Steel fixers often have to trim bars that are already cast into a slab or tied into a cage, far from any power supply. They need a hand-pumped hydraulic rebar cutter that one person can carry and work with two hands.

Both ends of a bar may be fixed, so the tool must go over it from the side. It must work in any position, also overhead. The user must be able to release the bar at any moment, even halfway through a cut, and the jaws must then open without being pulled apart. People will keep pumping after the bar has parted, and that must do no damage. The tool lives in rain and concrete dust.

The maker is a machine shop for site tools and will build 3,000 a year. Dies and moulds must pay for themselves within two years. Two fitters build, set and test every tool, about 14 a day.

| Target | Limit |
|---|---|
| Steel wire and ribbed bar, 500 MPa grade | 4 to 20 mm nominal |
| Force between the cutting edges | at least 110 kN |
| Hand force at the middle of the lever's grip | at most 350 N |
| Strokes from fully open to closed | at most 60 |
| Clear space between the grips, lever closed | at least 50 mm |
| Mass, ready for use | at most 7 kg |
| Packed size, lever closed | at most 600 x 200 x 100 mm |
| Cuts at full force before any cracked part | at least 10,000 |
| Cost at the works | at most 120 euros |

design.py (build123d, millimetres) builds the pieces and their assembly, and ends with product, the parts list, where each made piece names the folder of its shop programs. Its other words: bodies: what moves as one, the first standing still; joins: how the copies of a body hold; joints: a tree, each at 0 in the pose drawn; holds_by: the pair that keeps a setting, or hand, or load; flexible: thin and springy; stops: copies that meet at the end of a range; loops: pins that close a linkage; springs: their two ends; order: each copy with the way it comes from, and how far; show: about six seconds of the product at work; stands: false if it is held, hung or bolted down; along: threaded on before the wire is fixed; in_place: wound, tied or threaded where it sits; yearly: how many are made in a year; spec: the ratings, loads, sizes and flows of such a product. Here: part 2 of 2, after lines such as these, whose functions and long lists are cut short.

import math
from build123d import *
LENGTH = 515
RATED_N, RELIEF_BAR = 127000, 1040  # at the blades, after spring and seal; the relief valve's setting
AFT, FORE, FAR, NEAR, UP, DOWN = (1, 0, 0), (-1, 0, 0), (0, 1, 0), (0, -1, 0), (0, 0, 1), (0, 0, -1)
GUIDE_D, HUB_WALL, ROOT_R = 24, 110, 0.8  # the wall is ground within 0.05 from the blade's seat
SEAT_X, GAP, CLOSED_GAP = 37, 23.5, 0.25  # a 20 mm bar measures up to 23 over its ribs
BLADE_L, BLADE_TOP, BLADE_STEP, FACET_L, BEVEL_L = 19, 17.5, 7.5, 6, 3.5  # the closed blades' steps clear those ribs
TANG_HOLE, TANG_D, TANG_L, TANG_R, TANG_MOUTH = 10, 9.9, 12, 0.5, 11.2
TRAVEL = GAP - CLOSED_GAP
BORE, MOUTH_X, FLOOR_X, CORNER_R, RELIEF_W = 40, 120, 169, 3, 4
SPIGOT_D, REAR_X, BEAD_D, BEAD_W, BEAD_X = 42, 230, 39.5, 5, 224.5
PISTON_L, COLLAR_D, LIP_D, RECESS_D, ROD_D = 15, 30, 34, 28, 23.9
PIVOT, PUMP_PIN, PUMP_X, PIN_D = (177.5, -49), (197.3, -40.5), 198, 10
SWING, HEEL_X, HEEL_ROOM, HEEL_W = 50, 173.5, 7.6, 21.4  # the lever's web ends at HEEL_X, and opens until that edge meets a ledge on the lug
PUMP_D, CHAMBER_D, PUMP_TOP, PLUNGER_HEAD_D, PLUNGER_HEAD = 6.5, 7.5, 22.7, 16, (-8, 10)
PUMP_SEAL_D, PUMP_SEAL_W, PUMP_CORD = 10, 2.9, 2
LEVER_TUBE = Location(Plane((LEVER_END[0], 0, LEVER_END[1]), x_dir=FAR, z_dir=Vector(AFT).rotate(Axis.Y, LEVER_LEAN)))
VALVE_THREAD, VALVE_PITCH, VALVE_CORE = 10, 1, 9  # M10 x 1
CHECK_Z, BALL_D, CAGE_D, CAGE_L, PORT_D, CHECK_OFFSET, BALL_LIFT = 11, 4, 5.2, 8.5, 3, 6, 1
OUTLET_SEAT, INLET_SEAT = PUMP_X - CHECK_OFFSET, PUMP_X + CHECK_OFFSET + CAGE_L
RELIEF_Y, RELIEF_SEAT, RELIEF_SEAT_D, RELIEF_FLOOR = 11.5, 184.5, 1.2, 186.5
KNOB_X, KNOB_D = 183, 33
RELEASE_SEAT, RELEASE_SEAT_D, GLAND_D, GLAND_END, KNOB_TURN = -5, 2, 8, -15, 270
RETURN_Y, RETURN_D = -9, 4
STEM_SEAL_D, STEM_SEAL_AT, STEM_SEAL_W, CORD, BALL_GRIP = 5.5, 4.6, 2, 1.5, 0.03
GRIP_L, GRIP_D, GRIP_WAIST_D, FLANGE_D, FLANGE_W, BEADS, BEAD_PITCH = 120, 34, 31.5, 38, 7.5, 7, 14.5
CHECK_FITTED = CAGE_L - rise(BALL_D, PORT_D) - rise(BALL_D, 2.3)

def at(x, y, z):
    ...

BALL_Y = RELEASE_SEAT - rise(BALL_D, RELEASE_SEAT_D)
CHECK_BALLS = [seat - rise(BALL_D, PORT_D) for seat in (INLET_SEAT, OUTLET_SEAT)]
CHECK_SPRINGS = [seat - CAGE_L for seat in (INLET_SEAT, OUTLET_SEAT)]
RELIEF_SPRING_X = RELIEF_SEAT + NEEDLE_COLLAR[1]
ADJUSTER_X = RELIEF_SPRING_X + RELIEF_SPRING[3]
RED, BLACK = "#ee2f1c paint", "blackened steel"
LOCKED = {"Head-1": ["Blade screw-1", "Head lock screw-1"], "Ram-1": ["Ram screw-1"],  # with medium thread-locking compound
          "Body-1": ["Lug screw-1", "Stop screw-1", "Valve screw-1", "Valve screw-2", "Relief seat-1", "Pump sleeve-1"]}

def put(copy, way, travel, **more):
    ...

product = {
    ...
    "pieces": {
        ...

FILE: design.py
        "Ram seal": {"bought": "hydraulic piston seal 32 x 40 x 5.5, polyurethane u-cup, high-pressure type for a back-up ring", "material": "polyurethane rubber (AU), 95 shore A", "finish": "blue", "grams": 2.3},
        "Plunger O-ring": {"bought": f"ORING {PUMP_D}x{PUMP_CORD}", "material": "polyurethane rubber (AU), 92 shore A"},
        "Stem O-ring": {"bought": f"ORING {STEM_SEAL_D}x{CORD}", "material": "rubber NBR"},

        "Ram back-up ring": {"bought": "back-up ring 32 x 40 x 1.5, uncut", "material": "TPE, polyester, 72 shore D", "finish": "white plastic", "grams": 0.8},
        "Plunger back-up ring": {"bought": "back-up ring 6.5 x 10 x 1.5, uncut", "material": "PA6", "finish": "white plastic", "grams": 0.08},
        "Circlip": {"bought": "shaft circlip DIN 471 10 x 1, groove 9.6 x 1.1", "material": "spring steel", "finish": BLACK, "grams": 0.43, "flexible": True},
        "Binding wire": {"bought": "soft binding wire 1.2 x 300", "material": "stainless steel 304", "finish": "stainless steel", "grams": 2.7},
        "Strainer": {"bought": "rimmed wire mesh filter disc 12 x 1", "material": "stainless steel 304", "finish": "stainless steel", "grams": 0.4},
    },
    "bodies": {
        "frame": ["Body-1"],
        "lever": ["Lever-1", "Lever tube-1", "Grip-2", "Pin-1", "Pin-2", "Circlip-1", "Circlip-2"],  # the pins are free to turn in it
        "plunger": ["Plunger-1"],
        "ram": ["Ram-1", "Ram seal-1", "Ram back-up ring-1", "Blade-2", "Ram screw-1"],
        "release": ["Release stem-1", "Release ball-1", "Stem O-ring-1", "Knob-1", "Cross pin-1"],
        "inlet ball": ["Check ball-1"],
        "outlet ball": ["Check ball-2"],
        "needle": ["Relief needle-1"],
    },
    "joins": [
        ["Lever tube-1", "Lever-1", "weld"],  # MAG butt seam, dressed flush
        ["Handle tube-1", "Cup-1", "weld"],  # TIG fillet
        ["Grip-1", "Handle tube-1", "press"], ["Grip-2", "Lever tube-1", "press"],
        ["Release ball-1", "Release stem-1", "press"], ["Cross pin-1", "Release stem-1", "press"], ["Cross pin-1", "Knob-1", "press"],
        ["Strainer-1", "Body-1", "press"], ["Filler plug-1", "Bladder-1", "press"],
        ["Binding wire-1", "Bladder-1", "tie"],
        *[[screw, piece, "glue"] for piece, screws in LOCKED.items() for screw in screws],
    ],
    "joints": [
        {"name": "lever", "type": "hinge", "on": "frame", "moves": "lever", "at": at(PIVOT[0], 0, PIVOT[1]), "axis": FAR, "range": [0, SWING], "holds_by": "hand"},
        {"name": "plunger", "type": "slide", "on": "frame", "moves": "plunger", "at": at(PUMP_X, 0, 0), "axis": DOWN, "range": [0, 18.21]},
        {"name": "ram", "type": "slide", "on": "frame", "moves": "ram", "at": at(FLOOR_X, 0, 0), "axis": FORE, "range": [0, TRAVEL], "holds_by": "load"},  # oil links it to the plunger, 0.48 a stroke
        {"name": "release", "type": "screw", "on": "frame", "moves": "release", "at": at(KNOB_X, BALL_Y, 0), "axis": NEAR, "pitch": VALVE_PITCH, "range": [0, KNOB_TURN]},
        {"name": "inlet", "type": "slide", "on": "frame", "moves": "inlet ball", "at": at(CHECK_BALLS[0], 0, CHECK_Z), "axis": FORE, "range": [0, BALL_LIFT], "holds_by": "load"},
        {"name": "outlet", "type": "slide", "on": "frame", "moves": "outlet ball", "at": at(CHECK_BALLS[1], 0, CHECK_Z), "axis": FORE, "range": [0, BALL_LIFT], "holds_by": "load"},
        {"name": "relief", "type": "slide", "on": "frame", "moves": "needle", "at": at(RELIEF_SEAT, RELIEF_Y, 0), "axis": AFT, "range": [0, 1], "holds_by": "load"},  # lifts against its spring, with no stop
    ],
    "loops": [{"between": ["plunger", "lever"], "type": "slot", "at": at(PUMP_PIN[0], 0, PUMP_PIN[1]), "axis": FAR, "along": AFT}],
    "stops": [
        {"joint": "lever", "at": 0, "between": ["Plunger-1", "Body-1"]},
        {"joint": "lever", "at": SWING, "between": ["Lever-1", "Lug-1"]},
        {"joint": "ram", "at": 0, "between": ["Ram-1", "Body-1"]},
        {"joint": "ram", "at": TRAVEL, "between": ["Ram-1", "Head-1"]},
        {"joint": "release", "at": 0, "between": ["Release ball-1", "Body-1"]},
        {"joint": "release", "at": KNOB_TURN, "between": ["Release stem-1", "Stop screw-1"]},
    ],
    "springs": [
        {"copy": "Return spring-1", "from": ["frame", at(HUB_WALL, 0, 0)], "to": ["ram", at(FLOOR_X - PISTON_L, 0, 0)]},
        *[{"copy": f"Check spring-{n}", "from": ["frame", at(x, 0, CHECK_Z)], "to": [ball, at(x + CHECK_FITTED, 0, CHECK_Z)]}
          for n, x, ball in zip((1, 2), CHECK_SPRINGS, ("inlet ball", "outlet ball"))],
        {"copy": "Relief spring-1", "from": ["frame", at(ADJUSTER_X, RELIEF_Y, 0)], "to": ["needle", at(RELIEF_SPRING_X, RELIEF_Y, 0)]},
    ],
    "order": [
        {"put": ["Body-1"]},
        *[put(copy, FORE, 80) for copy in ("Check ball-2", "Check spring-2", "Valve screw-2", "Seat washer-2", "Relief seat-1")],  # each ball's seat is first coined with a spare ball
        *[put(copy, AFT, 50) for copy in ("Check spring-1", "Check ball-1", "Seat washer-1", "Valve screw-1", "Strainer-1", "Relief needle-1", "Relief spring-1")],
        *[put(copy, DOWN, 35) for copy in ("Plunger O-ring-1", "Plunger back-up ring-1", "Pump sleeve-1")],
        {"group": "stem", "steps": [{"put": ["Release stem-1"]}, put("Release ball-1", FAR, 10), put("Stem O-ring-1", FAR, 15)]},
        put("@stem", NEAR, 30),
        put("Stop screw-1", NEAR, 20),
        put("Knob-1", NEAR, 20),
        put("Cross pin-1", FORE, 15),
        {"group": "ram", "steps": [{"put": ["Ram-1"]}, put("Ram back-up ring-1", AFT, 15), put("Ram seal-1", AFT, 15)]},
        {"group": "head", "steps": [
            {"put": ["Head-1"]}, put("Head shim-1", AFT, 35), put("Return spring-1", AFT, 50), put("@ram", AFT, 60),
            {"put": ["Blade-2"], "path": [[-TANG_L - 2, 0, 0], [0, 0, 50]]},
            put("Ram screw-1", FAR, 30, aside={"Head-1": [TRAVEL, 0, 0], "Head shim-1": [TRAVEL, 0, 0]})]},  # with the ram pressed forward; in service it is pumped there
        put("@head", FORE, 60),  # screwed tight on its shim, with 200 Nm
        put("Head lock screw-1", FAR, 10),  # onto the floor of its track, with 4 Nm
        {"put": ["Blade-1"], "path": [[TANG_L + 2, 0, 0], [0, 0, 50]]},
        put("Blade screw-1", NEAR, 20),
        put("Lug-1", DOWN, 10),
        put("Lug screw-1", DOWN, 45),
        put("Plunger-1", DOWN, 55),  # greased, as is its eye
        {"group": "lever", "steps": [{"put": ["Lever-1"]}, put("Lever tube-1", LEVER_TUBE.z_axis.direction, 10), put("Grip-2", LEVER_TUBE.z_axis.direction, GRIP_L)]},
        put("@lever", DOWN, 40),
        {"put": ["Pin-1", "Pin-2"], "from": FAR, "travel": 35},
        {"put": ["Circlip-1", "Circlip-2"], "from": NEAR, "travel": 5},
        put("Valve screw-3", AFT, 25),  # set while pumping on a load cell between the blades, head down, with an open oil pot on the spigot
        put("Jam screw-1", AFT, 10),
        put("Bladder-1", AFT, 15),
        {"put": ["Binding wire-1"], "in_place": "wound"},
        put("Filler plug-1", AFT, 15),  # once the oil is in and bled
        {"group": "handle", "steps": [{"put": ["Cup-1"]}, put("Handle tube-1", AFT, 15), put("Grip-1", AFT, GRIP_L)]},
        put("@handle", AFT, 200),  # screwed tight against the body's shoulder
    ],
    "show": [
        *[step for k in (1, 2, 3) for step in ({"move": {"lever": SWING, "inlet": BALL_LIFT, "outlet": 0}, "seconds": 0.7},
                                                {"move": {"lever": 0, "inlet": 0, "outlet": BALL_LIFT, "ram": TRAVEL * k / 3}, "seconds": 0.7})],
        {"move": {"release": KNOB_TURN, "outlet": 0}, "seconds": 0.6},
        {"move": {"ram": 0}, "seconds": 0.8},
        {"move": {"release": 0}, "seconds": 0.6},
    ],

    "spec": {
        "size": [LENGTH, None, 164],
        "work": [{"drive": "lever", "by": "arm", "out": "plunger", "travel": 17.7, "newtons": round(RELIEF_BAR / 10 * math.pi / 4 * PUMP_D**2)}],
        "loads": [{"in": "Body-1", "bar": RELIEF_BAR}, {"joint": "lever", "newtons": 290},
                  {"on": "Blade-1", "newtons": RATED_N, "way": FORE, "at": at(SEAT_X + BLADE_L, 0, 0)}],
        "flows": [
            {"of": "oil", "bar": RELIEF_BAR, "in": at(FLOOR_X + 2, 0, 0), "out": at(REAR_X - 2, RETURN_Y, 0), "open": {"release": KNOB_TURN}, "shut": {"release": 0}, "bore": 1},
            {"of": "oil", "bar": RELIEF_BAR, "in": at(PUMP_X - 4.5, 0, CHECK_Z), "out": at(FLOOR_X + 2, 0, CHECK_Z), "open": {"outlet": BALL_LIFT}, "shut": {"outlet": 0}, "bore": 1},
            {"of": "oil", "bar": 1, "in": at(INLET_SEAT + 8, 0, CHECK_Z), "out": at(PUMP_X + 4.5, 0, CHECK_Z), "open": {"inlet": BALL_LIFT}, "shut": {"inlet": 0}, "bore": 1},
            {"of": "oil", "bar": RELIEF_BAR, "in": at(FLOOR_X + 2, RELIEF_Y, 0), "out": at(REAR_X - 2, RELIEF_Y, 0), "open": {"relief": 1}, "shut": {"relief": 0}, "bore": 0.5},
        ],
    },
}
